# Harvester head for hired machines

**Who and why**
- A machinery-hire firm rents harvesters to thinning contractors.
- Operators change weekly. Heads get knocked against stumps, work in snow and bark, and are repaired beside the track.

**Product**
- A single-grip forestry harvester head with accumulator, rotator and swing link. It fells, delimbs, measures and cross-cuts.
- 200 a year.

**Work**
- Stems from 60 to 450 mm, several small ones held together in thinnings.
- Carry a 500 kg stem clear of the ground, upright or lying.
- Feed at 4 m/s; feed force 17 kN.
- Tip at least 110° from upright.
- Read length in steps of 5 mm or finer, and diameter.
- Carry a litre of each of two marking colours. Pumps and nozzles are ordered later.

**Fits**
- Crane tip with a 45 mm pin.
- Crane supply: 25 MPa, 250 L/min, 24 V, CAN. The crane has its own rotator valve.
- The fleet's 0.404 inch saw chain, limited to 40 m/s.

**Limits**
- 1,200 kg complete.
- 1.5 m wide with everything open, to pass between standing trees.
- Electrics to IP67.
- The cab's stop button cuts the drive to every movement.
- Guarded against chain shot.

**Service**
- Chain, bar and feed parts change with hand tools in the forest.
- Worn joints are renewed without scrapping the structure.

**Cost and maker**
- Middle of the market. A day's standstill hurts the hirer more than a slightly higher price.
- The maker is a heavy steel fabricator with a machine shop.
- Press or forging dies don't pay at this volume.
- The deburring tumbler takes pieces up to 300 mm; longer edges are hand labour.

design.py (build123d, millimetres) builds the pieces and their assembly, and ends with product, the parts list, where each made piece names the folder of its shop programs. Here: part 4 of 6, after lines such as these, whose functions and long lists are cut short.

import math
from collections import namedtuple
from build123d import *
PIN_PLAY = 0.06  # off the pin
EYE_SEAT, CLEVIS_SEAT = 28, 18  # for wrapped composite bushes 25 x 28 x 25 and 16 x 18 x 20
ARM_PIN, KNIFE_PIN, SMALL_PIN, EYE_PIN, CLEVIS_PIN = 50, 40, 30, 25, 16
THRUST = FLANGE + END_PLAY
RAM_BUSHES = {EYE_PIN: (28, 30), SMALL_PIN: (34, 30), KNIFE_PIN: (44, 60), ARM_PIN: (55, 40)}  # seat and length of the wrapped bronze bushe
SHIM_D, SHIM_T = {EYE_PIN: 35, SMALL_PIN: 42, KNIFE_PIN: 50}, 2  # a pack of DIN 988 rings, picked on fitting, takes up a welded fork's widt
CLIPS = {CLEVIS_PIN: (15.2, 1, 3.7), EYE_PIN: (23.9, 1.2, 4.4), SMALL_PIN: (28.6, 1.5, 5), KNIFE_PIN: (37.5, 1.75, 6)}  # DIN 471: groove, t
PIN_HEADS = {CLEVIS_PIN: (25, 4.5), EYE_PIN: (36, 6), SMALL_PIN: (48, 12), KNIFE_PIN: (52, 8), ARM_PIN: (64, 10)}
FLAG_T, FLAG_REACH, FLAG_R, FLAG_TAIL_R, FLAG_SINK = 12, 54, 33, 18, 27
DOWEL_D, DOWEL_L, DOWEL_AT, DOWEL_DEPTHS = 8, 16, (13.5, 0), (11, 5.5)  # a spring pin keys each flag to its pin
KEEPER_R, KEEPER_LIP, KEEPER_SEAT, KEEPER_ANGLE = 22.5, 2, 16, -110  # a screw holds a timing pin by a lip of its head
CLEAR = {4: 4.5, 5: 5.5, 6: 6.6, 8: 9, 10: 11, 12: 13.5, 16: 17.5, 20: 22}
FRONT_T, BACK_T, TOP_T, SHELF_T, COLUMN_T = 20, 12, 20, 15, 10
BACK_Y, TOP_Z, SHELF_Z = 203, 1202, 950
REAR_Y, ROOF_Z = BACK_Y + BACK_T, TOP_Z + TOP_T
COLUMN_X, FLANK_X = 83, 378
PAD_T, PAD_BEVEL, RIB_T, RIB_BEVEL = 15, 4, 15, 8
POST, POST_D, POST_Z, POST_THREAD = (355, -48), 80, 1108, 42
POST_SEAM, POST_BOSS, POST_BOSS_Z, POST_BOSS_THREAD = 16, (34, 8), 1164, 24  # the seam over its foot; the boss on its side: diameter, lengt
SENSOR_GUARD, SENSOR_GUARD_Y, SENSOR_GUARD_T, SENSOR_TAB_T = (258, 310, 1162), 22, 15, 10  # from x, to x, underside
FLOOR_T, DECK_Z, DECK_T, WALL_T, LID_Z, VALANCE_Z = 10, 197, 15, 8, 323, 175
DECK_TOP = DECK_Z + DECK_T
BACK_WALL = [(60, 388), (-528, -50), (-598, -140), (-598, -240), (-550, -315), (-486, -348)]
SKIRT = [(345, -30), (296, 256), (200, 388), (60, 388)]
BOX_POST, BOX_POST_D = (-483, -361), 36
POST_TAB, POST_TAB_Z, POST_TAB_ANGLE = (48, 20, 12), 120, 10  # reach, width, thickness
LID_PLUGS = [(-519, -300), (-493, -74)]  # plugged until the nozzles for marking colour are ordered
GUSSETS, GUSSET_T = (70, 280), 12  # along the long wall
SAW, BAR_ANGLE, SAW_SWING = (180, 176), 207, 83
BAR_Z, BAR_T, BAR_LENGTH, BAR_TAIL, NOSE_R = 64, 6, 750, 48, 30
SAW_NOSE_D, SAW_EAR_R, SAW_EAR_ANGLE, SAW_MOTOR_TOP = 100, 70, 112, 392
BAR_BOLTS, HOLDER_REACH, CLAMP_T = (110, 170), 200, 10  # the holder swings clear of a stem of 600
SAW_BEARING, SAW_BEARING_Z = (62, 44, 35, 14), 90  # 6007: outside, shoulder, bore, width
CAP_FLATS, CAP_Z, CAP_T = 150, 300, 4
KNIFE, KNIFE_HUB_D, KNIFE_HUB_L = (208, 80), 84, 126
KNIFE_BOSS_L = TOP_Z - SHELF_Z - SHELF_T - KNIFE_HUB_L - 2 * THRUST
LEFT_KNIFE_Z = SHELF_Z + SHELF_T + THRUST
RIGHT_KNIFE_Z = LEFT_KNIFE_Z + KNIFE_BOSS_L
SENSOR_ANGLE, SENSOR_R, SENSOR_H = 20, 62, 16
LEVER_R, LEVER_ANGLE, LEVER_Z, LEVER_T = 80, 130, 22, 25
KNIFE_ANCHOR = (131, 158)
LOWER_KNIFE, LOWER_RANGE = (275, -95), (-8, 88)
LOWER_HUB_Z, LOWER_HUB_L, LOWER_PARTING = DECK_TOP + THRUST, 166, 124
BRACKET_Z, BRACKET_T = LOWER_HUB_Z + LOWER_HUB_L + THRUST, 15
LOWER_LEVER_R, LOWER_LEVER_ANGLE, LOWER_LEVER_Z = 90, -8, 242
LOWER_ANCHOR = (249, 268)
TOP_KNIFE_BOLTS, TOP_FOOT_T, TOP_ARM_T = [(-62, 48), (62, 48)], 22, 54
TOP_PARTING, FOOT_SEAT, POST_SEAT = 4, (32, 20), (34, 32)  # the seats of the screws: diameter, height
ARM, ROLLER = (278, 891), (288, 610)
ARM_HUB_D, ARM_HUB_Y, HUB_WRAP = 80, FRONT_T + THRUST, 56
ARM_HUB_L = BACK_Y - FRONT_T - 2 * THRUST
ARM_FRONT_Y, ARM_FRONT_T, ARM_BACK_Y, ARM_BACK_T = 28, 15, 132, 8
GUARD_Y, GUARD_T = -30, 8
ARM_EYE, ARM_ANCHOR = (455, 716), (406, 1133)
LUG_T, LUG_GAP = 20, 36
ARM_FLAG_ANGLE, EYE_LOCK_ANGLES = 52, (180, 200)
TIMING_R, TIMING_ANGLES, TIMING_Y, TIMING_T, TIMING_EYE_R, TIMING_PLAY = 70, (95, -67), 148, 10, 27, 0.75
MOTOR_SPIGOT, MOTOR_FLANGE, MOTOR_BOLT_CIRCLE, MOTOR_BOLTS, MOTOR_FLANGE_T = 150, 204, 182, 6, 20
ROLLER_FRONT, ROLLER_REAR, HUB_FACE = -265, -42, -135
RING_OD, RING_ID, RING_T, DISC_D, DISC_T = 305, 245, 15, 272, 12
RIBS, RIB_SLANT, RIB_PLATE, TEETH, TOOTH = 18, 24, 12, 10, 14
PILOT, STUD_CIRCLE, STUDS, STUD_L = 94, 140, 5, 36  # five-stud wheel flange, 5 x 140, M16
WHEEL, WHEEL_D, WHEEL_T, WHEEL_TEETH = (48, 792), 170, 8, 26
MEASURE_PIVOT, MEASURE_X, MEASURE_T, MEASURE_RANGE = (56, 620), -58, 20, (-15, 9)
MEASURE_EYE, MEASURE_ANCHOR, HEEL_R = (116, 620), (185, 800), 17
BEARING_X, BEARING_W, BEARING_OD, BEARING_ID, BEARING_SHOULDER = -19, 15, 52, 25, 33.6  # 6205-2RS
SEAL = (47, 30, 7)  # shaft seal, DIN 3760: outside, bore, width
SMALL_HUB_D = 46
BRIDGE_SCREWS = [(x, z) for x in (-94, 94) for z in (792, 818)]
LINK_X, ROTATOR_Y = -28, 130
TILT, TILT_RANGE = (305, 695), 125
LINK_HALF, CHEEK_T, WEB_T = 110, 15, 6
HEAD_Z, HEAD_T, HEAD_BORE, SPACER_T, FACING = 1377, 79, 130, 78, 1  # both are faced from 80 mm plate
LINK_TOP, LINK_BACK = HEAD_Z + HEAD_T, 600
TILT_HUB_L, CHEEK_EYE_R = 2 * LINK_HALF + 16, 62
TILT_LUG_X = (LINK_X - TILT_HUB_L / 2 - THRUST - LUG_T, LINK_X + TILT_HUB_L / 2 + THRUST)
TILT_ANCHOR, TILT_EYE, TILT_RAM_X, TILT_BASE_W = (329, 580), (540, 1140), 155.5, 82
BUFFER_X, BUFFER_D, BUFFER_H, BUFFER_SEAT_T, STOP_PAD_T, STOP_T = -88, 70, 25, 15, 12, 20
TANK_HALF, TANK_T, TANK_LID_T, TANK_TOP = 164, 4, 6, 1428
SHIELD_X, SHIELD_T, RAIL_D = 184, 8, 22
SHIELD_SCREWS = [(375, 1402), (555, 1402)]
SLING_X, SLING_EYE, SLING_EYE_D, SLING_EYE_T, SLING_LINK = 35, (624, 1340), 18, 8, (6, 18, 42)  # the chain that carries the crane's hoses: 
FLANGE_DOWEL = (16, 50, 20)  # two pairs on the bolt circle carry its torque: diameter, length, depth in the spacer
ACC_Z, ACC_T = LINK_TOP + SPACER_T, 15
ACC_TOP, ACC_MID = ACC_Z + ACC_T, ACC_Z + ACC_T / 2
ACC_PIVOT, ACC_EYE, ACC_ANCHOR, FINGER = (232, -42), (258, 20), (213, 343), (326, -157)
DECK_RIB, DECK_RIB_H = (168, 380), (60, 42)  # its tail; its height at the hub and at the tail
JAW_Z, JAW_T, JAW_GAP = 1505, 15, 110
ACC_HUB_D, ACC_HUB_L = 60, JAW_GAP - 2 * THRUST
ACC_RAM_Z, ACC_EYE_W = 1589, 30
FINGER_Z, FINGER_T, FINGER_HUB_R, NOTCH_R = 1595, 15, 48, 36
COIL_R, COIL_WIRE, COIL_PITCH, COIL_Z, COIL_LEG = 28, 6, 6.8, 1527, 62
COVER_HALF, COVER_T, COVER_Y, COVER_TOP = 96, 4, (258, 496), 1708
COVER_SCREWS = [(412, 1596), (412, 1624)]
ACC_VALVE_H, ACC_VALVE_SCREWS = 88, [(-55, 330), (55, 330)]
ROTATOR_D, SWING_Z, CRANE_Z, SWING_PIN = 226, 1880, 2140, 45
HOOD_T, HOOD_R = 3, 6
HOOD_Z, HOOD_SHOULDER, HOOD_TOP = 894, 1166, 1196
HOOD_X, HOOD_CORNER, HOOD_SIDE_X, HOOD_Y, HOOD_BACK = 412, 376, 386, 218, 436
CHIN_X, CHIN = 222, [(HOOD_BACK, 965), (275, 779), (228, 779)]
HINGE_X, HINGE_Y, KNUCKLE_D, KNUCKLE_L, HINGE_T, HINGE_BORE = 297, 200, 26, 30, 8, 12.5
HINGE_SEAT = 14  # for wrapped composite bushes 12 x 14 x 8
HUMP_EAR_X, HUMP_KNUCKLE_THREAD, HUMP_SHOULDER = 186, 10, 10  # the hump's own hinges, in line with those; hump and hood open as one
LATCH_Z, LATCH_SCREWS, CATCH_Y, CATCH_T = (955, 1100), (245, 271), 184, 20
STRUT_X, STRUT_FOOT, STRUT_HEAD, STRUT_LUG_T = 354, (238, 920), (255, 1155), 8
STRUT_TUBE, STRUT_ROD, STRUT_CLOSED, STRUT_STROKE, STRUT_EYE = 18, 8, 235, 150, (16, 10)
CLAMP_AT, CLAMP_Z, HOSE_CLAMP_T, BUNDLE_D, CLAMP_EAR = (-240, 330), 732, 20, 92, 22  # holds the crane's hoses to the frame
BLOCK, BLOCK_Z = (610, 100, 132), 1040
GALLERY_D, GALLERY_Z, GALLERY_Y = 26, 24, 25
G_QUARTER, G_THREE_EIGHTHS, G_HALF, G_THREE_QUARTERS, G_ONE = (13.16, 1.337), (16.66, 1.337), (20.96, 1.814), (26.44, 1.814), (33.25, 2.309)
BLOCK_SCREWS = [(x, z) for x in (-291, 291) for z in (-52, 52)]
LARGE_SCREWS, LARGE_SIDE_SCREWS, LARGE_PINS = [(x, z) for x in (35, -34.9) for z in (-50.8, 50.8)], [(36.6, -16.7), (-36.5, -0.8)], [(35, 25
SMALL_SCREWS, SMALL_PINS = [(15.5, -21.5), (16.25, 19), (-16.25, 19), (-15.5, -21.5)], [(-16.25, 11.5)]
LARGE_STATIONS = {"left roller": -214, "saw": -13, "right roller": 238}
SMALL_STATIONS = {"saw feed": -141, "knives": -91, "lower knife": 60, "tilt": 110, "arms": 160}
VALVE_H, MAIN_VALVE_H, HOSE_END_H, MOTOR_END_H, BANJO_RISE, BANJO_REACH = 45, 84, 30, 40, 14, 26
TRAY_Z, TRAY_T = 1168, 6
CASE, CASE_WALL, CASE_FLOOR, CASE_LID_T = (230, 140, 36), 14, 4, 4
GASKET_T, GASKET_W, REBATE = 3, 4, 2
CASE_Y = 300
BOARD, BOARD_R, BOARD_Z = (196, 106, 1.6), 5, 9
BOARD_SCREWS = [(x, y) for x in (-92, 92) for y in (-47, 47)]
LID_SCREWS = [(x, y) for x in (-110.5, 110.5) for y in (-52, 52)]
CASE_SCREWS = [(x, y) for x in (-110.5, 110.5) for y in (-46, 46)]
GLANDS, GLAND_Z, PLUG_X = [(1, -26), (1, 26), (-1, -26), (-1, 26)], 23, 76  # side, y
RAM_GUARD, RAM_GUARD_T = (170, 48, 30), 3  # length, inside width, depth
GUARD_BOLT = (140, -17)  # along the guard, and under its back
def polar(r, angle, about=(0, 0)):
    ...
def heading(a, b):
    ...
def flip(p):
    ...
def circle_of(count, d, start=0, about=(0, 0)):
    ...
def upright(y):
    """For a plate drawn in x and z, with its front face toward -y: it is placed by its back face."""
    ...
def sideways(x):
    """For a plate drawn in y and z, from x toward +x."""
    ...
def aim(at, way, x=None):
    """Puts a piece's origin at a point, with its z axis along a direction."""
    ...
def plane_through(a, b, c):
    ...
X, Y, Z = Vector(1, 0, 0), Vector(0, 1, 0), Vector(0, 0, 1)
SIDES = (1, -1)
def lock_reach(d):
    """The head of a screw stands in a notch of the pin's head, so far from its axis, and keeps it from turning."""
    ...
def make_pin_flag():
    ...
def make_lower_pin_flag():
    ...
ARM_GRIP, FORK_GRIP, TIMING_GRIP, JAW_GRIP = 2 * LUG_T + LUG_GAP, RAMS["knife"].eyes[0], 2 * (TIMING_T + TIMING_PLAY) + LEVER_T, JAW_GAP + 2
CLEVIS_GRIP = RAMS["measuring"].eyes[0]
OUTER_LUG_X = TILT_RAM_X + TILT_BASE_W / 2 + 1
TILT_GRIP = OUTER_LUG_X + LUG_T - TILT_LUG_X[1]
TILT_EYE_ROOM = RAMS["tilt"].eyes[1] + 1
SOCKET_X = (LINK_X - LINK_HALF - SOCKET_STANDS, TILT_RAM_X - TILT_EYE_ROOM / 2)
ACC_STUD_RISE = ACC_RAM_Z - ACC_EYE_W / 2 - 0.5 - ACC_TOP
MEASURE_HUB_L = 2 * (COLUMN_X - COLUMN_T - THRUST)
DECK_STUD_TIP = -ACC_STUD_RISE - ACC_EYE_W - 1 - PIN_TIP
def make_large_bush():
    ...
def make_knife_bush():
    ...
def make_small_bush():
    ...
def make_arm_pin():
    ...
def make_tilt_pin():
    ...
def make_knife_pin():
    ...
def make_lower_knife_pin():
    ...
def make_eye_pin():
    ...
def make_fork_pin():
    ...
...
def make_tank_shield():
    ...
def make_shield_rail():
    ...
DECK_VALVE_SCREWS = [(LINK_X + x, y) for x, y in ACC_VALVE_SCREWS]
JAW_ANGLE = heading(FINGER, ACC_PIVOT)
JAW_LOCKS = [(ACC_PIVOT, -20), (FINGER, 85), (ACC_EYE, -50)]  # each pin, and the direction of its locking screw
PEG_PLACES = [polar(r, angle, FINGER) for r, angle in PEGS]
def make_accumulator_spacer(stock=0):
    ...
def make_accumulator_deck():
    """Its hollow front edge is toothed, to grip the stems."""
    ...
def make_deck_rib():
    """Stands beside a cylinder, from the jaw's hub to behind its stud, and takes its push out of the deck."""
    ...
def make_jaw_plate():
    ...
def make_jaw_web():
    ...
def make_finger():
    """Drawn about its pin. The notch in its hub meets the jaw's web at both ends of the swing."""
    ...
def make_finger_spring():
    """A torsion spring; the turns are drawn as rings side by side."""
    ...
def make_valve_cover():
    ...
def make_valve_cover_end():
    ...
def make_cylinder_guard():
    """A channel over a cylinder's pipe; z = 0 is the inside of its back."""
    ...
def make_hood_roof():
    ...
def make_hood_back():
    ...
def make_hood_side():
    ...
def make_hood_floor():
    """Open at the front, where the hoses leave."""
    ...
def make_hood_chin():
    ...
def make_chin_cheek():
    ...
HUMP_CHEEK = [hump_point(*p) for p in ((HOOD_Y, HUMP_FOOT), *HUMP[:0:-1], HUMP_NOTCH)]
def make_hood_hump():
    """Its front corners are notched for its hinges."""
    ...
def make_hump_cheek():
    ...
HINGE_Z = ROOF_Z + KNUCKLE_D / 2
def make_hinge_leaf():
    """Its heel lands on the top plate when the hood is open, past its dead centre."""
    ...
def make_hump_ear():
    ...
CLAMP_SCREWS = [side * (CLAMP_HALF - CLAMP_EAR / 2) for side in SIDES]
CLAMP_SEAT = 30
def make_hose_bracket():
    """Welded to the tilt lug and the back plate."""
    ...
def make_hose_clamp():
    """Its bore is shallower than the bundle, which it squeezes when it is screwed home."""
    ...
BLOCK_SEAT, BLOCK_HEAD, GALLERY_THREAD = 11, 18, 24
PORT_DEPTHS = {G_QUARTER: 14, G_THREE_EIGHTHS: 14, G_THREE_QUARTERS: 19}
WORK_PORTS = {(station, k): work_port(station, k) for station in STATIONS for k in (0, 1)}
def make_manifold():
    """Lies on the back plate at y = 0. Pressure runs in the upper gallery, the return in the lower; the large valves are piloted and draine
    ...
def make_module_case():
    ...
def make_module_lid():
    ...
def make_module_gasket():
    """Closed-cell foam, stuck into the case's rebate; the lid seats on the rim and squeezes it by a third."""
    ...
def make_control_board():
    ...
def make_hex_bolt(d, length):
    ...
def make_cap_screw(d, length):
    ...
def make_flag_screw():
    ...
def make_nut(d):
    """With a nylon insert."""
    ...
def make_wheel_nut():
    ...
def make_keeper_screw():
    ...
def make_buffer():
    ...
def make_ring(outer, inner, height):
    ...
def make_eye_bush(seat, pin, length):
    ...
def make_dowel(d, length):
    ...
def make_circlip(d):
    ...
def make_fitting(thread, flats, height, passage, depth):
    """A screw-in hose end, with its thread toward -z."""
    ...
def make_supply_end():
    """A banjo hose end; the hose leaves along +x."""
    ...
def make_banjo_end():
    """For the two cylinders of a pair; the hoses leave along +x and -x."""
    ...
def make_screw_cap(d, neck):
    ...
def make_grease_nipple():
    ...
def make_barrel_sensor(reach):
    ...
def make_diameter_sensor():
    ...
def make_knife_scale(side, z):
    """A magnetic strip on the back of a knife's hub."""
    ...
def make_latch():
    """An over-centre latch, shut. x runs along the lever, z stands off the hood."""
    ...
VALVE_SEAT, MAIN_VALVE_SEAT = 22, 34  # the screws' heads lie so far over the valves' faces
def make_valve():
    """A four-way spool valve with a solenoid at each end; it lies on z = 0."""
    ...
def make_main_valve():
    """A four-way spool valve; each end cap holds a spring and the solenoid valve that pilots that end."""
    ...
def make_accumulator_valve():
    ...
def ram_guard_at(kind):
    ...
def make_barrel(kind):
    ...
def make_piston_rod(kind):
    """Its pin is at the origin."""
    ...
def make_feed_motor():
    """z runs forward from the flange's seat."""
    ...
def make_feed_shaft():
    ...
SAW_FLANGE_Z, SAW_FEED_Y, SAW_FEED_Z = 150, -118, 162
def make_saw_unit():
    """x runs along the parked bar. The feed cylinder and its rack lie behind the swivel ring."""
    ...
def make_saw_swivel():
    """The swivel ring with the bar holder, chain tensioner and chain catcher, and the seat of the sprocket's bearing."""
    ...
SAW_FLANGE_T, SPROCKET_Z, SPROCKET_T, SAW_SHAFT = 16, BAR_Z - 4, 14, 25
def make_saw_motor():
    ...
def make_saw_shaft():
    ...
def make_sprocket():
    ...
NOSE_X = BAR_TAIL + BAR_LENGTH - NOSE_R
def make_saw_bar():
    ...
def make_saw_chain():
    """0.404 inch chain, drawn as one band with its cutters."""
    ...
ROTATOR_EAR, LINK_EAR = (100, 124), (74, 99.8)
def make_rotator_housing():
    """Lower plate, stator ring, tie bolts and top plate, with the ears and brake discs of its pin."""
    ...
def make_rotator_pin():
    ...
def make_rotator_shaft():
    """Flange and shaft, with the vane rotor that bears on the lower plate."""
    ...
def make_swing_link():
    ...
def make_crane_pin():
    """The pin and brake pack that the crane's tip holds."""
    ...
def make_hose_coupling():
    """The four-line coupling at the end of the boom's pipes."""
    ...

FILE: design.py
# ---------------------------------------------------------------- where the pieces go

TURNED = Rot(0, 0, 180)
OVER = Pos(0, 0, ACC_MID) * Rot(0, 180, 0) * Pos(0, 0, -ACC_MID)
JAWS = [Location(), OVER]
LINK_AT = Pos(LINK_X, 0, 0)
SAW_AT = Pos(*SAW, 0) * Rot(0, 0, BAR_ANGLE)
ROTATOR_AT = Pos(LINK_X, ROTATOR_Y, 0)
ROTATOR_CAPS = [aim((LINK_X, ROTATOR_Y + side * ROTATOR_EAR[1], SWING_Z), Y * side) for side in SIDES]
ROLLERS = [aim((side * ROLLER[0], HUB_FACE, ROLLER[1]), -Y, X) for side in SIDES]
MOTORS = [aim((side * ROLLER[0], ARM_FRONT_Y, ROLLER[1]), -Y, X) for side in SIDES]
WHEEL_AT = aim((0, *WHEEL), X, Y)
KNIVES = [Pos(*KNIFE, RIGHT_KNIFE_Z), Pos(*flip(KNIFE), LEFT_KNIFE_Z)]
LOWER_AT = Pos(*LOWER_KNIFE, LOWER_HUB_Z)
BLOCK_AT = Pos(0, REAR_Y, BLOCK_Z)
VALVES, MAIN_VALVES = ([aim((x, REAR_Y + BLOCK[1], BLOCK_Z), Y, X) for x in stations.values()] for stations in (SMALL_STATIONS, LARGE_STATIONS))
HOSE_ENDS = {size: [BLOCK_AT * aim(port.at, Z * port.way, X if port.way > 0 else Y) for port in WORK_PORTS.values() if port.thread == size] for size in PORT_DEPTHS}
SUPPLY_ENDS = [BLOCK_AT * aim((-BLOCK[0] / 2, GALLERY_Y, side * GALLERY_Z), -X, (0, *polar(1, angle))) for side, angle in zip(SIDES, (-25, -50))]
CASE_AT = Pos(0, CASE_Y, TRAY_Z + TRAY_T)
LATCHES = [aim((side * (HOOD_SIDE_X + HOOD_T), 0, z), X * side, Y) for side in SIDES for z in LATCH_Z]
SENSORS = [Pos(*KNIFE, TOP_Z - SENSOR_H) * Rot(0, 0, SENSOR_ANGLE), Pos(*flip(KNIFE), SHELF_Z + SHELF_T) * Rot(0, 0, 180 - SENSOR_ANGLE)]
HUMP_PINS = [aim((side * (HUMP_EAR_X - (HUMP_SHOULDER - HINGE_T) / 2), HINGE_Y, HINGE_Z), X * side) for side in SIDES]
HINGE_BUSHES = [aim((side * x - HINGE_T / 2, HINGE_Y, HINGE_Z), X) for x in (HINGE_X, HUMP_EAR_X + HINGE_T / 2) for side in SIDES]
COUPLING_AT = aim((150, 900, 2110), (-0.35, 0.25, 1))


def facing_pair(y, t):
    """A plate drawn in x and z that lies from y to y + t: on the right, and on the left."""
    return [upright(y + t), TURNED * upright(-y)]


def flank_pair(x, t, middle=0):
    """A plate drawn in y and z that lies from x to x + t: on the right, and on the left."""
    return [sideways(middle + x), sideways(middle - x - t)]


def level_pair(z, t):
    return [Pos(0, 0, z), Pos(0, 0, z + t) * Rot(0, 180, 0)]


def slanted_pair(points, t, way):
    """A slanted plate on the right, and the same plate on the left; way says on which side of its corners' plane the metal lies."""
    right, left = plane_through(*points[:3]), plane_through(*map(flip, points[:3]))
    return [right.offset(min(way, 0) * t).location, left.offset(-max(way, 0) * t).location]


def bush_pair(start, way, length):
    return [aim(start, -way), aim(Vector(start) + way * length, way)]


def ram_at(base, eye, pin):
    """The places of a cylinder's barrel and of its rod."""
    way = Vector(eye) - Vector(base)
    return aim(base, pin, way), aim(eye, pin, way)


RAM_Y = LUG_T + LUG_GAP / 2
LEVER_MID = LEVER_Z + LEVER_T / 2
LOWER_EYE, LOWER_RAM_Z = polar(LOWER_LEVER_R, LOWER_LEVER_ANGLE, LOWER_KNIFE), LOWER_LEVER_Z + LEVER_T / 2

ARM_RAMS = [ram_at((side * ARM_ANCHOR[0], RAM_Y, ARM_ANCHOR[1]), (side * ARM_EYE[0], RAM_Y, ARM_EYE[1]), Y) for side in SIDES]
KNIFE_RAMS = [ram_at((-side * KNIFE_ANCHOR[0], KNIFE_ANCHOR[1], z + LEVER_MID), (side * (KNIFE[0] + LEVER_EYE[0]), KNIFE[1] + LEVER_EYE[1], z + LEVER_MID), Z)
              for side, z in zip(SIDES, (RIGHT_KNIFE_Z, LEFT_KNIFE_Z))]
LOWER_RAM = ram_at((*LOWER_ANCHOR, LOWER_RAM_Z), (*LOWER_EYE, LOWER_RAM_Z), Z)
MEASURE_RAM = ram_at((MEASURE_RAM_X, *MEASURE_ANCHOR), (MEASURE_RAM_X, *MEASURE_EYE), X)
STRUT = ram_at((STRUT_X, *STRUT_HEAD), (STRUT_X, *STRUT_FOOT), X)
STRUT_LUGS = [aim((STRUT_X + STRUT_EYE[1] / 2 + 1, *p), X, way) for p, way in ((STRUT_HEAD, Z), (STRUT_FOOT, -Y))]
TILT_RAM = ram_at((TILT_RAM_X, *TILT_ANCHOR), (TILT_RAM_X, *TILT_EYE), X)
ACC_RAMS = [tuple(jaw * end for end in ram_at((*ACC_ANCHOR, ACC_RAM_Z), (*ACC_EYE, ACC_RAM_Z), Z)) for jaw in JAWS]
GUARDS = [ram[0] * Pos(*ram_guard_at(kind)) for kind, rams in (("arm", ARM_RAMS), ("tilt", [TILT_RAM]), ("accumulator", ACC_RAMS)) for ram in rams]

ARM_FLAGS = [aim((side * ARM[0], -PAD_T, ARM[1]), -Y, (side * polar(1, ARM_FLAG_ANGLE)[0], 0, polar(1, ARM_FLAG_ANGLE)[1])) for side in SIDES]
KNIFE_FLAGS = [Pos(side * KNIFE[0], KNIFE[1], ROOF_Z) * Rot(0, 0, 90 - side * (90 - KNIFE_FLAG_ANGLE)) for side in SIDES]
LOWER_FLAG = Pos(*LOWER_KNIFE, BRACKET_Z + BRACKET_T) * Rot(0, 0, LOWER_FLAG_ANGLE)
TILT_FLAG = aim((TILT_LUG_X[0], *TILT), -X, (0, *polar(1, TILT_FLAG_ANGLE)))
BOLTED_FLAGS = [*ARM_FLAGS, *KNIFE_FLAGS, TILT_FLAG]
FLAGS = [*BOLTED_FLAGS, LOWER_FLAG]


def in_face(angle, side=1):
    """A direction in x and z."""
    x, z = polar(1, angle)
    return (side * x, 0, z)


EYE_PINS = [aim((side * x, ARM_GRIP, z), Y, in_face(angle, side)) for side in SIDES for (x, z), angle in zip((ARM_ANCHOR, ARM_EYE), EYE_LOCK_ANGLES)]
FORK_PINS = [aim(end.position + Z * way * FORK_GRIP / 2, Z * way) for ram, way in zip([*KNIFE_RAMS, LOWER_RAM], (-1, -1, 1)) for end in ram]
CLEVIS_PINS = [end * Pos(0, 0, CLEVIS_GRIP / 2) for end in MEASURE_RAM]
TIMING_AT = [aim((x, TIMING_Y + TIMING_GRIP, z), Y, in_face(angle + KEEPER_ANGLE)) for (x, z), angle in zip(TIMING_PINS, TIMING_ANGLES)]
JAW_PINS = [jaw * Pos(*p, JAW_Z + JAW_GRIP) * Rot(0, 0, angle) for jaw in JAWS for p, angle in JAW_LOCKS]
MEASURE_PIN = aim((COLUMN_X, *MEASURE_PIVOT), X, Y)
TILT_BASE_PIN = aim((OUTER_LUG_X + LUG_T, *TILT_ANCHOR), X, (0, *polar(1, TILT_LOCK_ANGLE)))
TILT_STUD = aim((SOCKET_X[1] + TILT_EYE_ROOM, *TILT_EYE), X, (0, *polar(1, TILT_LOCK_ANGLE)))
LOCKED_PINS = [*((pin, SMALL_PIN) for pin in [*JAW_PINS, MEASURE_PIN]), (TILT_BASE_PIN, KNIFE_PIN), *((pin, EYE_PIN) for pin in EYE_PINS)]
DECK_STUDS = [jaw * aim((*ACC_ANCHOR, ACC_TOP), -Z, X) for jaw in JAWS]
TANK_FLOORS = [LINK_AT * place for place in slanted_pair(TANK_FLOOR, TANK_LID_T, 1)]
TANK_PLUGS = [TANK_FLOORS[0] * Pos(*TANK_OUTLET, TANK_LID_T), TANK_FLOORS[1] * aim((*TANK_OUTLET, 0), -Z)]
ARM_HUBS = [aim((side * ARM[0], ARM_HUB_Y, ARM[1]), Y, in_face(BAND_START, side)) for side in SIDES]
TILT_HUB = aim((LINK_X - TILT_HUB_L / 2, *TILT), X, (0, 1, -2))
NIPPLES = [hub * aim((ARM_HUB_D / 2, 0, length / 2), X) for hub, length in zip([*ARM_HUBS, TILT_HUB], (ARM_HUB_L, ARM_HUB_L, TILT_HUB_L))]
MEASURE_HUB = aim((-MEASURE_HUB_L / 2, *MEASURE_PIVOT), X, Y)
NIPPLES += [knife * aim(grease_point(side, length), grease_point(side, 0)) for knife, side, length in zip([*KNIVES, LOWER_AT], (1, -1, 1), (KNIFE_HUB_L, KNIFE_HUB_L, LOWER_HUB_L))]
NIPPLES += [MEASURE_HUB * aim((SMALL_HUB_D / 2, 0, MEASURE_HUB_L / 2), X), *(pin * Pos(0, 0, PIN_HEADS[SMALL_PIN][1]) for pin in JAW_PINS)]
NIPPLES += [pin * Pos(0, 0, PIN_HEADS[d][1]) for pin, d in [*((pin, EYE_PIN) for pin in EYE_PINS), (TILT_BASE_PIN, KNIFE_PIN), (TILT_STUD, ARM_PIN)]] + [stud * aim((0, 0, DECK_STUD_TIP), -Z) for stud in DECK_STUDS]
EYE_BUSHES = [pin * Pos(0, 0, -(grip + LEVER_T) / 2) for pins, grip in ((FORK_PINS, FORK_GRIP), (TIMING_AT, TIMING_GRIP)) for pin in pins]


def standing(a, b):
    """For a plate drawn along the line from a to b and in z; it lies to the right of that line."""
    return Pos(*a, 0) * Rot(0, 0, heading(a, b)) * upright(0)


def clip_on(places, grip):
    return [place * Pos(0, 0, -grip - 0.25) for place in places]


def shim_on(places, grip):
    return [place * Pos(0, 0, -grip - SHIM_T) for place in places]


if __name__ == "__main__":
    large_bush, knife_bush, small_bush = make_large_bush(), make_knife_bush(), make_small_bush()
    arm_pin, knife_pin, eye_pin, fork_pin, timing_pin, jaw_pin = make_arm_pin(), make_knife_pin(), make_eye_pin(), make_fork_pin(), make_timing_pin(), make_jaw_pin()
    pin_flag, flag_screw, roller_rib, cylinder_guard, latch, valve = make_pin_flag(), make_flag_screw(), make_roller_rib(), make_cylinder_guard(), make_latch(), make_valve()
    rib_slant = Pos(0, 0, DISC_T / 2) * aim((0, 0, 0), (0, *polar(1, -RIB_SLANT)), (0, *polar(1, 90 - RIB_SLANT)))

    def copies(piece, places):
        return [place * piece for place in places]

    def ram_bushes(pin, ends):
        seat, length = RAM_BUSHES[pin]
        return copies(make_eye_bush(seat, pin, length), [end * Pos(0, 0, -length / 2) for end in ends])

    def valve_screws(d, length, valves, places, seat):
        return copies(make_cap_screw(d, length), [place * Pos(x, -z, seat) for place in valves for x, z in places])

    assembly = Compound(children=[
        # Swing link and rotator
        aim((LINK_X, ROTATOR_Y, CRANE_Z), X) * make_crane_pin(),  # Crane pin-1
        COUPLING_AT * make_hose_coupling(),  # Hose coupling-1
        ROTATOR_AT * make_swing_link(),  # Swing link-1
        ROTATOR_AT * make_rotator_housing(),  # Rotator housing-1
        aim((LINK_X, ROTATOR_Y, SWING_Z), Y) * make_rotator_pin(),  # Rotator pin-1
        *copies(make_ring(72, CLEAR[12], 5), ROTATOR_CAPS),  # Pin cap
        *copies(make_hex_bolt(12, 25), [cap * Pos(0, 0, 5) for cap in ROTATOR_CAPS]),  # Cap bolt
        ROTATOR_AT * make_rotator_shaft(),  # Rotator shaft-1
        *copies(make_cap_screw(16, 200), [aim((LINK_X + x, y, HEAD_Z), -Z) for x, y in ROTATOR_SCREWS]),  # Rotator screw
        *copies(make_dowel(*FLANGE_DOWEL[:2]), [Pos(LINK_X + x, y, z) for z in (LINK_TOP + FLANGE_DOWEL[2] - FLANGE_DOWEL[1], ACC_Z - FLANGE_DOWEL[2]) for x, y in FLANGE_DOWELS]),  # Flange dowel
        # Tilt link
        Pos(LINK_X, 0, HEAD_Z) * make_link_head(),  # Link head-1
        *copies(make_link_cheek(), flank_pair(LINK_HALF - CHEEK_T, CHEEK_T, LINK_X)),  # Link cheek
        sideways(LINK_X - WEB_W / 2) * make_link_back(),  # Link back-1
        sideways(LINK_X - WEB_W / 2) * make_link_front(),  # Link front-1
        Pos(LINK_X, 0, LINK_LID_Z) * make_link_lid(),  # Link lid-1
        sideways(SLING_X - SLING_EYE_T / 2) * make_sling_eye(),  # Sling eye-1
        TILT_HUB * make_tilt_hub(),  # Tilt hub-1
        aim((SOCKET_X[1], *TILT_EYE), X) * make_stud_socket(),  # Stud socket-1
        TILT_STUD * make_tilt_stud(),  # Tilt stud-1
        aim((SOCKET_X[0], *TILT_EYE), -X) * make_cap_screw(16, 200),  # Stud screw-1
        *copies(make_buffer_seat(), BUFFER_SEATS),  # Buffer seat
        *copies(make_buffer(), [seat * Pos(0, 0, BUFFER_SEAT_T) for seat in BUFFER_SEATS]),  # Buffer
        LINK_AT * make_right_tank_wall(),  # Right tank wall-1
        LINK_AT * make_left_tank_wall(),  # Left tank wall-1
        *copies(make_tank_lid(), [LINK_AT * p for p in level_pair(TANK_TOP, TANK_LID_T)]),  # Tank lid
        *copies(make_tank_floor(), TANK_FLOORS),  # Tank floor
        *copies(make_fitting(G_QUARTER[0], 19, 0, 0, 8), TANK_PLUGS),  # Tank plug
        *copies(make_shield_boss(), [aim((LINK_X + side * (TANK_HALF + TANK_T), *p), X * side) for side in SIDES for p in SHIELD_SCREWS]),  # Shield boss
        *copies(make_tank_shield(), flank_pair(SHIELD_X, SHIELD_T, LINK_X)),  # Tank shield
        *copies(make_shield_rail(), flank_pair(SHIELD_X + SHIELD_T / 2, 0, LINK_X)),  # Shield rail
        *copies(make_hex_bolt(12, 20), [aim((LINK_X + side * (SHIELD_X + SHIELD_T), *p), X * side) for side in SIDES for p in SHIELD_SCREWS]),  # Shield bolt
        *copies(make_screw_cap(52, FILLER_THREAD[0]), [Pos(LINK_X + side * FILLER[0], FILLER[1], TANK_TOP + TANK_LID_T) for side in SIDES]),  # Filler cap
        # Accumulator
        Pos(LINK_X, 0, LINK_TOP) * make_accumulator_spacer(),  # Accumulator spacer-1
        Pos(0, 0, ACC_Z) * make_accumulator_deck(),  # Accumulator deck-1
        *copies(make_deck_hub(), [jaw * Pos(*ACC_PIVOT, JAW_Z + JAW_T + THRUST) for jaw in JAWS]),  # Deck hub
        *copies(make_deck_rib(), [jaw * Pos(*ACC_PIVOT, ACC_TOP) * Rot(0, 0, heading(ACC_PIVOT, DECK_RIB)) * upright(ACC_T) for jaw in JAWS]),  # Deck rib
        *copies(make_deck_stud(), DECK_STUDS),  # Deck stud
        *copies(make_ring(45, 17, 6), [stud * Pos(0, 0, ACC_T) for stud in DECK_STUDS]),  # Stud washer
        *copies(make_hex_bolt(16, 30), [stud * Pos(0, 0, ACC_T + 6) for stud in DECK_STUDS]),  # Stud bolt
        *copies(make_jaw_plate(), [jaw * Pos(0, 0, z) for jaw in JAWS for z in (JAW_Z, JAW_Z + JAW_T + JAW_GAP)]),  # Jaw plate
        *copies(make_jaw_web(), [jaw * Pos(*FINGER, JAW_Z + JAW_T) * Rot(0, 0, JAW_ANGLE) * Pos(NOTCH_R, 0, 0) * upright(JAW_T / 2) for jaw in JAWS]),  # Jaw web
        *copies(make_long_eye_boss(), [jaw * Pos(*ACC_EYE, JAW_Z + JAW_T) for jaw in JAWS]),  # Long eye boss
        *copies(make_short_eye_boss(), [jaw * aim((*ACC_EYE, JAW_Z + JAW_T + JAW_GAP), -Z) for jaw in JAWS]),  # Short eye boss
        *copies(make_finger(), [jaw * Pos(*FINGER, FINGER_Z) for jaw in JAWS]),  # Finger
        *copies(make_finger_hub(), [jaw * Pos(*FINGER, JAW_Z + JAW_T + THRUST) for jaw in JAWS]),  # Finger hub
        *copies(make_finger_spring(), [jaw * Pos(*FINGER, COIL_Z) for jaw in JAWS]),  # Finger spring
        *copies(make_cap_screw(12, 35), [jaw * p for jaw in JAWS for p in (aim((*PEG_PLACES[0], JAW_Z), -Z), Pos(*PEG_PLACES[1], FINGER_Z + FINGER_T))]),  # Spring peg
        *copies(jaw_pin, JAW_PINS),  # Jaw pin
        Pos(LINK_X, 0, ACC_TOP) * make_accumulator_valve(),  # Accumulator valve-1
        *copies(make_cap_screw(10, 100), [Pos(*p, ACC_TOP + ACC_VALVE_H) for p in DECK_VALVE_SCREWS]),  # Accumulator valve screw
        LINK_AT * make_valve_cover(),  # Valve cover-1
        LINK_AT * make_valve_cover_end(),  # Valve cover end-1
        *copies(make_hex_bolt(10, 20), [aim((LINK_X + side * (COVER_HALF + COVER_T), *p), X * side) for side in SIDES for p in COVER_SCREWS]),  # Cover bolt
        # Frame
        upright(FRONT_T) * make_front_plate(),  # Front plate-1
        upright(REAR_Y) * make_back_plate(),  # Back plate-1
        Pos(0, 0, TOP_Z) * make_top_plate(),  # Top plate-1
        Pos(0, 0, SHELF_Z) * make_shelf(),  # Shelf-1
        sideways(COLUMN_X - COLUMN_T) * make_right_column_side(),  # Right column side-1
        sideways(-COLUMN_X) * make_left_column_side(),  # Left column side-1
        *copies(make_pivot_pad(), facing_pair(-PAD_T, PAD_T)),  # Pivot pad
        upright(0) * make_upper_wear_rib(),  # Upper wear rib-1
        upright(0) * make_lower_wear_rib(),  # Lower wear rib-1
        Pos(*POST, POST_Z) * make_knife_post(),  # Knife post-1
        aim((POST[0] + POST_D / 2, POST[1], POST_BOSS_Z), X) * make_post_boss(),  # Post boss-1
        aim((POST[0] + POST_D / 2 + POST_BOSS[1], POST[1], POST_BOSS_Z), X) * make_cap_screw(12, 25),  # Post side screw-1
        *copies(make_clip_guard(), [aim((side * ARM_ANCHOR[0], 0, ARM_ANCHOR[1]), -Y) for side in SIDES]),  # Clip guard
        upright(0) * make_shoulder_lug(),  # Shoulder lug-1
        upright(SENSOR_GUARD_Y + SENSOR_GUARD_T + SENSOR_TAB_T) * make_sensor_tab(),  # Sensor tab-1
        upright(SENSOR_GUARD_Y + SENSOR_GUARD_T) * make_sensor_guard(),  # Sensor guard-1
        *copies(make_cap_screw(10, 25), [aim((x, SENSOR_GUARD_Y, z), -Y) for x, z in SENSOR_GUARD_SCREWS]),  # Sensor guard screw
        *copies(make_knife_boss(), [Pos(*KNIFE, SHELF_Z + SHELF_T), Pos(*flip(KNIFE), TOP_Z - KNIFE_BOSS_L)]),  # Knife boss
        *copies(make_knife_anchor(), [level_pair(z + LEVER_Z, LEVER_T)[k] for k, z in enumerate((LEFT_KNIFE_Z, RIGHT_KNIFE_Z))]),  # Knife anchor
        upright(INNER_SHIELD_Y + SHIELD_PLATE_T) * make_inner_shield(),  # Inner shield-1
        *copies(make_outer_shield(), facing_pair(OUTER_SHIELD_Y, SHIELD_PLATE_T)),  # Outer shield
        *copies(make_anchor_lug(), facing_pair(LUG_T + LUG_GAP, LUG_T)),  # Anchor lug
        *copies(make_anchor_web(), flank_pair(ANCHOR_WEB_X, ANCHOR_WEB_T)),  # Anchor web
        *copies(make_flank_plate(), flank_pair(FLANK_X, HOOD_SIDE_X - FLANK_X)),  # Flank plate
        *copies(make_latch_catch(), [level_pair(z - CATCH_T / 2, CATCH_T)[k] for k in (0, 1) for z in LATCH_Z]),  # Latch catch
        *copies(make_flap(), facing_pair(0, 190)),  # Flap
        *copies(make_hinge_knuckle(), [aim((side * HINGE_X + way * (HINGE_T / 2 + 0.5), HINGE_Y, HINGE_Z), X * way) for side in SIDES for way in SIDES]),  # Hinge knuckle
        sideways(TILT_LUG_X[0]) * make_tilt_lug(),  # Tilt lug-1
        sideways(TILT_LUG_X[1]) * make_ram_side_lug(),  # Ram side lug-1
        sideways(OUTER_LUG_X) * make_outer_lug(),  # Outer lug-1
        sideways(OUTER_LUG_X - LUG_BLOCK_T) * make_lug_block(),  # Lug block-1
        Pos(0, 0, TILT_BEAM[1]) * make_tilt_beam(),  # Tilt beam-1
        sideways(BUFFER_X - STOP_T / 2) * make_upright_stop(),  # Upright stop-1
        sideways(BUFFER_X - STOP_T / 2) * make_tilted_stop(),  # Tilted stop-1
        *copies(make_stop_pad(), STOP_PADS),  # Stop pad
        Pos(*CLAMP_AT, CLAMP_Z) * make_hose_bracket(),  # Hose bracket-1
        Pos(*CLAMP_AT, CLAMP_Z) * make_hose_clamp(),  # Hose clamp-1
        *copies(make_cap_screw(10, 50), [aim((CLAMP_AT[0] + x, CLAMP_AT[1] + CLAMP_SEAT, CLAMP_Z + HOSE_CLAMP_T / 2), Y) for x in CLAMP_SCREWS]),  # Clamp screw
        Pos(0, 0, BRACKET_Z) * make_knife_bracket(),  # Knife bracket-1
        Location() * make_bracket_web(),  # Bracket web-1
        Location() * make_bracket_wall(),  # Bracket wall-1
        Pos(0, 0, LOWER_LEVER_Z) * make_lower_anchor(),  # Lower anchor-1
        Pos(0, 0, DECK_TOP) * make_anchor_foot(),  # Anchor foot-1
        standing(*SKIRT[1:3]) * Pos(0, 0, -SHIELD_PLATE_T) * make_anchor_guard(),  # Anchor guard-1
        Pos(0, 0, TRAY_Z) * make_module_tray(),  # Module tray-1
        # Saw box
        Location() * make_box_floor(),  # Box floor-1
        Pos(0, 0, DECK_Z) * make_box_deck(),  # Box deck-1
        Location() * make_box_front(),  # Box front-1
        Location() * make_box_back(),  # Box back-1
        Location() * make_box_skirt(),  # Box skirt-1
        *copies(make_box_gusset(), [Pos(*BACK_WALL[0], 0) * Rot(0, 0, heading(*BACK_WALL[:2]) + 90) * upright(-along) for along in GUSSETS]),  # Box gusset
        Location() * make_oil_tank_wall(),  # Oil tank wall-1
        upright(TANK_END_Y + TANK_WALL_T) * make_tank_end(),  # Tank end-1
        standing(*BULKHEAD) * make_tank_bulkhead(),  # Tank bulkhead-1
        Location() * make_box_lid(),  # Box lid-1
        Pos(*BOX_POST, FLOOR_T) * make_box_post(),  # Box post-1
        Pos(*BOX_POST, POST_TAB_Z) * Rot(0, 0, POST_TAB_ANGLE) * make_post_tab(),  # Post tab-1
        *copies(make_fitting(G_QUARTER[0], 19, 0, 0, 8), [Pos(*p, LID_Z + WALL_T) for p in LID_PLUGS]),  # Lid plug
        standing(*NOSE_GUARD) * make_nose_guard(),  # Nose guard-1
        aim(OIL_CAP, LID_NORMAL, X) * make_screw_cap(48, OIL_THREAD[0]),  # Oil cap-1
        # Saw
        SAW_AT * make_saw_unit(),  # Saw unit-1
        *copies(make_cap_screw(12, 60), [aim((*p, SAW_FLANGE_Z), -Z) for p in SAW_BOLTS]),  # Saw unit screw
        SAW_AT * make_saw_swivel(),  # Saw swivel-1
        Pos(*SAW, SAW_BEARING_Z) * make_ring(*SAW_BEARING[1:]),  # Saw bearing inner ring-1
        Pos(*SAW, SAW_BEARING_Z) * make_ring(SAW_BEARING[0], SAW_BEARING[1] + 0.1, SAW_BEARING[3]),  # Saw bearing outer ring-1
        Pos(*SAW, 0) * make_saw_motor(),  # Saw motor-1
        *copies(make_cap_screw(12, 30), [Pos(*p, DECK_TOP + SAW_FLANGE_T) for p in SAW_EARS]),  # Saw motor screw
        SAW_AT * make_saw_shaft(),  # Saw shaft-1
        SAW_AT * make_sprocket(),  # Sprocket-1
        aim((*SAW, SPROCKET_Z), -Z) * make_ring(44, 9, 3),  # Sprocket washer-1
        aim((*SAW, SPROCKET_Z - 3), -Z) * make_hex_bolt(8, 20),  # Sprocket bolt-1
        SAW_AT * make_saw_bar(),  # Saw bar-1
        SAW_AT * Pos(NOSE_X, 0, BAR_Z + 2) * make_ring(2 * NOSE_R, 20.1, 2),  # Nose wheel-1
        SAW_AT * make_saw_chain(),  # Saw chain-1
        SAW_AT * Pos(0, 0, BAR_Z - CLAMP_T) * make_bar_clamp(),  # Bar clamp-1
        *copies(make_cap_screw(12, 35), [SAW_AT * aim((x, 0, BAR_Z - CLAMP_T), -Z) for x in BAR_BOLTS]),  # Bar screw
        Pos(*SAW, CAP_Z) * make_motor_cap_wall(),  # Motor cap wall-1
        Pos(*SAW, SAW_MOTOR_TOP) * make_motor_cap_lid(),  # Motor cap lid-1
        *copies(make_hex_bolt(8, 16), [Pos(SAW[0] + x, SAW[1] + y, SAW_MOTOR_TOP + CAP_T) for x, y in CAP_SCREWS]),  # Motor cap bolt
        # Knives
        Pos(0, 0, ROOF_Z) * make_top_knife(),  # Top knife-1
        *copies(make_cap_screw(16, 40), [Pos(*p, ROOF_Z + FOOT_SEAT[1]) for p in TOP_KNIFE_BOLTS]),  # Top knife screw
        Pos(*POST, ROOF_Z + POST_SEAT[1]) * make_cap_screw(20, 75),  # Post screw-1
        KNIVES[0] * make_right_knife(),  # Right knife-1
        KNIVES[1] * make_left_knife(),  # Left knife-1
        KNIVES[0] * make_knife_scale(1, KNIFE_HUB_L - 13),  # Right knife scale-1
        KNIVES[1] * make_knife_scale(-1, 2),  # Left knife scale-1

        *copies(make_diameter_sensor(), SENSORS),  # Diameter sensor
        *copies(make_cap_screw(5, 30), [Pos(*p, ROOF_Z) for p in SENSOR_SCREWS] + [aim((*flip(p), SHELF_Z), -Z) for p in SENSOR_SCREWS]),  # Sensor screw
        LOWER_AT * make_lower_knife(),  # Lower knife-1
        Pos(*LOWER_KNIFE, LOWER_LEVER_Z) * Rot(0, 0, LOWER_LEVER_ANGLE) * make_lower_lever(),  # Lower lever-1
        *copies(knife_pin, KNIFE_FLAGS),  # Knife pin
        LOWER_FLAG * make_lower_knife_pin(),  # Lower knife pin-1
        # Roller arms
        *copies(make_arm_hub(), ARM_HUBS),  # Arm hub
        *copies(make_motor_plate(), facing_pair(ARM_FRONT_Y, ARM_FRONT_T)),  # Motor plate
        *copies(make_arm_back(), facing_pair(ARM_BACK_Y, ARM_BACK_T)),  # Arm back
        upright(ARM_BACK_Y + ARM_BACK_T) * make_right_arm_band(),  # Right arm band-1
        upright(ARM_BACK_Y + ARM_BACK_T) * make_left_arm_band(),  # Left arm band-1
        *copies(make_arm_web(), [p * Pos(*INNER_WEB[0], 0) * Rot(0, 0, heading(*INNER_WEB)) * Rot(90, 0, 0) for p in facing_pair(ARM_FRONT_Y + ARM_FRONT_T, ARM_BACK_Y - ARM_FRONT_Y - ARM_FRONT_T)]),  # Arm web
        *copies(make_arm_guard(), facing_pair(GUARD_Y, GUARD_T)),  # Arm guard
        *copies(make_eye_lug(), [facing_pair(y, LUG_T)[k] for k in (0, 1) for y in (0, LUG_T + LUG_GAP)]),  # Eye lug
        *copies(make_timing_lever(), [upright(TIMING_Y + y) * Pos(*p, 0) * Rot(0, 0, angle) for p, angle in zip(ARM_PIVOTS, TIMING_ANGLES) for y in (TIMING_T, TIMING_GRIP)]),  # Timing lever
        upright(TIMING_Y + (TIMING_GRIP + LEVER_T) / 2) * Pos(*((a + b) / 2 for a, b in zip(*TIMING_PINS)), 0) * Rot(0, 0, heading(*TIMING_PINS)) * make_timing_link(),  # Timing link-1
        *copies(timing_pin, TIMING_AT),  # Timing pin
        *copies(arm_pin, ARM_FLAGS),  # Arm pin
        *copies(make_feed_motor(), MOTORS),  # Feed motor
        *copies(make_feed_shaft(), MOTORS),  # Feed shaft
        *copies(make_cap_screw(12, 35), [motor * Pos(*p, MOTOR_FLANGE_T) for motor in MOTORS for p in circle_of(MOTOR_BOLTS, MOTOR_BOLT_CIRCLE, 30)]),  # Motor screw
        # Rollers
        *copies(make_roller_disc(), ROLLERS),  # Roller disc
        *copies(make_roller_ring(), [roller * Pos(0, 0, RING_Z) for roller in ROLLERS]),  # Roller ring
        *copies(make_roller_rear_ring(), [roller * Pos(0, 0, REAR_RING_Z) for roller in ROLLERS]),  # Roller rear ring
        *copies(roller_rib, [roller * Rot(0, 0, 360 * k / RIBS) * rib_slant for roller in ROLLERS for k in range(RIBS)]),  # Roller rib
        *copies(make_wheel_nut(), [roller * Pos(*p, DISC_T) for roller in ROLLERS for p in circle_of(STUDS, STUD_CIRCLE, 18)]),  # Wheel nut
        # Measuring unit
        sideways(MEASURE_X) * make_measuring_arm(),  # Measuring arm-1
        MEASURE_HUB * make_measuring_hub(),  # Measuring hub-1
        MEASURE_PIN * make_measuring_pin(),  # Measuring pin-1
        WHEEL_AT * make_wheel_axle(),  # Wheel axle-1
        *copies(make_ring(BEARING_SHOULDER, BEARING_ID, BEARING_W), [WHEEL_AT * Pos(0, 0, BEARING_X + k * BEARING_W) for k in (0, 1)]),  # Bearing inner ring
        *copies(make_ring(BEARING_OD, BEARING_SHOULDER + 0.1, BEARING_W), [WHEEL_AT * Pos(0, 0, BEARING_X + k * BEARING_W) for k in (0, 1)]),  # Bearing outer ring
        WHEEL_AT * make_wheel_hub(),  # Wheel hub-1
        WHEEL_AT * Pos(0, 0, WHEEL_BACK) * make_ring(*SEAL),  # Wheel seal-1
        WHEEL_AT * make_wheel_disc(),  # Wheel disc-1
        WHEEL_AT * make_wheel_cap(),  # Wheel cap-1
        *copies(make_cap_screw(6, 30), [WHEEL_AT * Pos(*p, WHEEL_SCREW_SEAT) for p in WHEEL_BOLTS]),  # Wheel screw
        WHEEL_AT * Pos(0, 0, WHEEL_BACK - 3) * make_ring(100, 72, 3),  # Magnet ring-1
        aim((MEASURE_X, *LENGTH_SENSOR), -X) * make_barrel_sensor(WHEEL_BACK - 4.5 - MEASURE_X),  # Length sensor-1
        upright(REAR_Y + BRIDGE_T) * make_spring_bridge(),  # Spring bridge-1
        sideways(MEASURE_X) * make_bridge_lug(),  # Bridge lug-1
        *copies(make_cap_screw(8, 20), [aim((x, REAR_Y + BRIDGE_T, z), Y) for x, z in BRIDGE_SCREWS]),  # Bridge screw
        # Cylinders
        *copies(make_barrel("arm"), [ram[0] for ram in ARM_RAMS]),  # Arm cylinder
        *copies(make_piston_rod("arm"), [ram[1] for ram in ARM_RAMS]),  # Arm rod
        *copies(make_barrel("knife"), [ram[0] for ram in KNIFE_RAMS]),  # Knife cylinder
        *copies(make_piston_rod("knife"), [ram[1] for ram in KNIFE_RAMS]),  # Knife rod
        LOWER_RAM[0] * make_barrel("lower"),  # Lower knife cylinder-1
        LOWER_RAM[1] * make_piston_rod("lower"),  # Lower knife rod-1
        MEASURE_RAM[0] * make_barrel("measuring"),  # Measuring cylinder-1
        MEASURE_RAM[1] * make_piston_rod("measuring"),  # Measuring rod-1
        TILT_RAM[0] * make_barrel("tilt"),  # Tilt cylinder-1
        TILT_RAM[1] * make_piston_rod("tilt"),  # Tilt rod-1
        *copies(make_barrel("accumulator"), [ram[0] for ram in ACC_RAMS]),  # Accumulator cylinder
        *copies(make_piston_rod("accumulator"), [ram[1] for ram in ACC_RAMS]),  # Accumulator rod
        *copies(cylinder_guard, GUARDS),  # Cylinder guard
        *copies(make_hex_bolt(8, 16), [guard * aim((GUARD_BOLT[0], side * (RAM_GUARD[1] / 2 + RAM_GUARD_T), GUARD_BOLT[1]), Y * side) for guard in GUARDS for side in SIDES]),  # Guard bolt
        # Pins, bushes and their keepers
        TILT_FLAG * make_tilt_pin(),  # Tilt pin-1
        TILT_BASE_PIN * make_tilt_base_pin(),  # Tilt base pin-1
        *copies(eye_pin, EYE_PINS),  # Eye pin
        *copies(fork_pin, FORK_PINS),  # Fork pin
        *copies(make_clevis_pin(), CLEVIS_PINS),  # Clevis pin
        *copies(make_cap_screw(8, 10), [pin * Pos(lock_reach(d), 0, 0) for pin, d in LOCKED_PINS]),  # Lock screw
        *copies(make_keeper_screw(), [pin * Pos(KEEPER_R, 0, KEEPER_LIP) for pin in TIMING_AT]),  # Keeper screw
        *copies(pin_flag, BOLTED_FLAGS),  # Pin flag
        LOWER_FLAG * make_lower_pin_flag(),  # Lower pin flag-1
        *copies(make_ring(DOWEL_D, 5, DOWEL_L), [flag * Pos(*DOWEL_AT, -DOWEL_DEPTHS[0]) for flag in FLAGS]),  # Flag dowel
        *copies(flag_screw, [seat * Pos(0, 0, FLAG_T - 0.06) for seat in [*FLAGS, LOWER_FLAG * Pos(FLAG_REACH, 0)]]),  # Flag screw
        *copies(make_hex_bolt(12, 25), [flag * Pos(FLAG_REACH, 0, FLAG_T) for flag in BOLTED_FLAGS]),  # Flag bolt
        *copies(large_bush, [p for x, z in ARM_PIVOTS for p in bush_pair((x, ARM_HUB_Y, z), Y, ARM_HUB_L)] + bush_pair((LINK_X - TILT_HUB_L / 2, *TILT), X, TILT_HUB_L)),  # Large bush
        *copies(knife_bush, [p for knife, length in zip([*KNIVES, LOWER_AT], (KNIFE_HUB_L, KNIFE_HUB_L, LOWER_HUB_L)) for p in bush_pair(knife.position, Z, length)]),  # Knife bush
        *copies(small_bush, [jaw * p for jaw in JAWS for at in (ACC_PIVOT, FINGER) for p in bush_pair((*at, JAW_Z + JAW_T + THRUST), Z, ACC_HUB_L)] + bush_pair((-MEASURE_HUB_L / 2, *MEASURE_PIVOT), X, MEASURE_HUB_L)),  # Small bush
        *copies(make_eye_bush(EYE_SEAT, EYE_PIN, LEVER_T), EYE_BUSHES),  # Eye bush
        *copies(make_eye_bush(CLEVIS_SEAT, CLEVIS_PIN, MEASURE_T), [end * Pos(0, 0, -MEASURE_T / 2) for end in MEASURE_RAM]),  # Clevis bush
        *ram_bushes(EYE_PIN, [end for ram in ARM_RAMS for end in ram]),  # Arm eye bush
        *ram_bushes(SMALL_PIN, [end for ram in ACC_RAMS for end in ram]),  # Jaw eye bush
        *ram_bushes(KNIFE_PIN, TILT_RAM[:1]),  # Tilt base bush
        *ram_bushes(ARM_PIN, TILT_RAM[1:]),  # Tilt eye bush
        *copies(make_ring(SHIM_D[EYE_PIN], EYE_PIN, SHIM_T), shim_on(EYE_PINS, ARM_GRIP)),  # Small shim
        *copies(make_ring(SHIM_D[SMALL_PIN], SMALL_PIN, SHIM_T), shim_on(JAW_PINS, JAW_GRIP) + shim_on([MEASURE_PIN], 2 * COLUMN_X)),  # Medium shim
        *copies(make_ring(SHIM_D[KNIFE_PIN], KNIFE_PIN, SHIM_T), shim_on([TILT_BASE_PIN], TILT_GRIP)),  # Large shim
        *copies(make_circlip(CLEVIS_PIN), clip_on(CLEVIS_PINS, CLEVIS_GRIP)),  # Clevis circlip
        *copies(make_circlip(EYE_PIN), clip_on(EYE_PINS, ARM_GRIP + SHIM_T) + clip_on(FORK_PINS, FORK_GRIP) + [WHEEL_AT * Pos(0, 0, BEARING_X + 2 * BEARING_W + CLIPS[EYE_PIN][1])]),  # Small circlip
        *copies(make_circlip(SMALL_PIN), clip_on(JAW_PINS, JAW_GRIP + SHIM_T) + clip_on(DECK_STUDS, ACC_STUD_RISE + ACC_EYE_W + 0.8) + clip_on([MEASURE_PIN], 2 * COLUMN_X + SHIM_T)),  # Medium circlip
        *copies(make_circlip(KNIFE_PIN), clip_on([TILT_BASE_PIN], TILT_GRIP + SHIM_T)),  # Large circlip
        *copies(make_grease_nipple(), NIPPLES),  # Grease nipple
        aim((TILT_LUG_X[0], *TILT_SWITCH), -X) * make_barrel_sensor(LINK_X - LINK_HALF - TILT_LUG_X[0] - 2.5),  # Tilt switch-1
        # Valves and control module
        BLOCK_AT * make_manifold(),  # Manifold-1
        *copies(make_cap_screw(10, 100), [BLOCK_AT * aim((x, BLOCK[1] - BLOCK_SEAT, z), Y) for x, z in BLOCK_SCREWS]),  # Manifold screw
        *copies(valve, VALVES),  # Valve
        *valve_screws(5, 30, VALVES, SMALL_SCREWS, VALVE_SEAT),  # Valve screw
        *copies(make_main_valve(), MAIN_VALVES),  # Main valve
        *valve_screws(10, 50, MAIN_VALVES, LARGE_SCREWS, MAIN_VALVE_SEAT),  # Main valve screw
        *valve_screws(6, 45, MAIN_VALVES, LARGE_SIDE_SCREWS, MAIN_VALVE_SEAT),  # Main valve side screw
        *copies(make_fitting(G_QUARTER[0], 19, HOSE_END_H, 7, 10), HOSE_ENDS[G_QUARTER]),  # Hose end
        *copies(make_fitting(G_THREE_QUARTERS[0], 32, MOTOR_END_H, 16, 14), HOSE_ENDS[G_THREE_QUARTERS]),  # Motor hose end
        *copies(make_banjo_end(), HOSE_ENDS[G_THREE_EIGHTHS]),  # Banjo end
        aim((*OIL_OUTLET, DECK_Z), -Z) * make_fitting(G_HALF[0], 27, HOSE_END_H, 14, 12),  # Oil outlet-1
        *copies(make_supply_end(), SUPPLY_ENDS),  # Supply end
        *copies(make_fitting(G_ONE[0], 41, 0, 0, 16), [BLOCK_AT * aim((BLOCK[0] / 2, GALLERY_Y, side * GALLERY_Z), X, Y) for side in SIDES]),  # Gallery plug
        CASE_AT * make_module_case(),  # Module case-1
        CASE_AT * Pos(0, 0, BOARD_Z) * make_control_board(),  # Control board-1
        *copies(make_cap_screw(3, 6), [CASE_AT * Pos(*p, BOARD_Z + BOARD[2]) for p in BOARD_SCREWS]),  # Board screw
        CASE_AT * Pos(0, 0, CASE[2] - REBATE) * make_module_gasket(),  # Module gasket-1
        CASE_AT * Pos(0, 0, CASE[2]) * make_module_lid(),  # Module lid-1
        *copies(make_cap_screw(4, 12), [CASE_AT * Pos(*p, CASE[2] + CASE_LID_T) for p in LID_SCREWS] + [CASE_AT * aim((*p, -TRAY_T), -Z) for p in CASE_SCREWS]),  # Module screw
        *copies(make_fitting(16, 20, 24, 10, 8), [CASE_AT * aim((side * CASE[0] / 2, y, GLAND_Z), X * side, Y) for side, y in GLANDS]),  # Cable gland
        # Hood
        Location() * make_hood_roof(),  # Hood roof-1
        Location() * make_hood_back(),  # Hood back-1
        *copies(make_hood_side(), flank_pair(HOOD_SIDE_X, HOOD_T)),  # Hood side
        *copies(make_hood_floor(), level_pair(HOOD_Z - HOOD_T, HOOD_T)),  # Hood floor
        Location() * make_hood_chin(),  # Hood chin-1
        *copies(make_chin_cheek(), flank_pair(CHIN_X, HOOD_T)),  # Chin cheek
        Location() * make_hood_hump(),  # Hood hump-1
        *copies(make_hump_cheek(), slanted_pair(HUMP_CHEEK, HOOD_T, 1)),  # Hump cheek
        *copies(make_hinge_leaf(), flank_pair(HINGE_X - HINGE_T / 2, HINGE_T)),  # Hinge leaf
        *copies(make_hex_bolt(12, 90), [aim((side * (HINGE_X + HINGE_T / 2 + 0.5 + KNUCKLE_L), HINGE_Y, HINGE_Z), X * side, Y) for side in SIDES]),  # Hinge bolt
        *copies(make_nut(12), [aim((side * (HINGE_X - HINGE_T / 2 - 0.5 - KNUCKLE_L), HINGE_Y, HINGE_Z), X * -side, Y) for side in SIDES]),  # Hinge nut
        *copies(make_hump_ear(), flank_pair(HUMP_EAR_X, HINGE_T)),  # Hump ear
        *copies(make_eye_bush(HINGE_SEAT, 12 + PIN_PLAY, HINGE_T), HINGE_BUSHES),  # Hinge bush
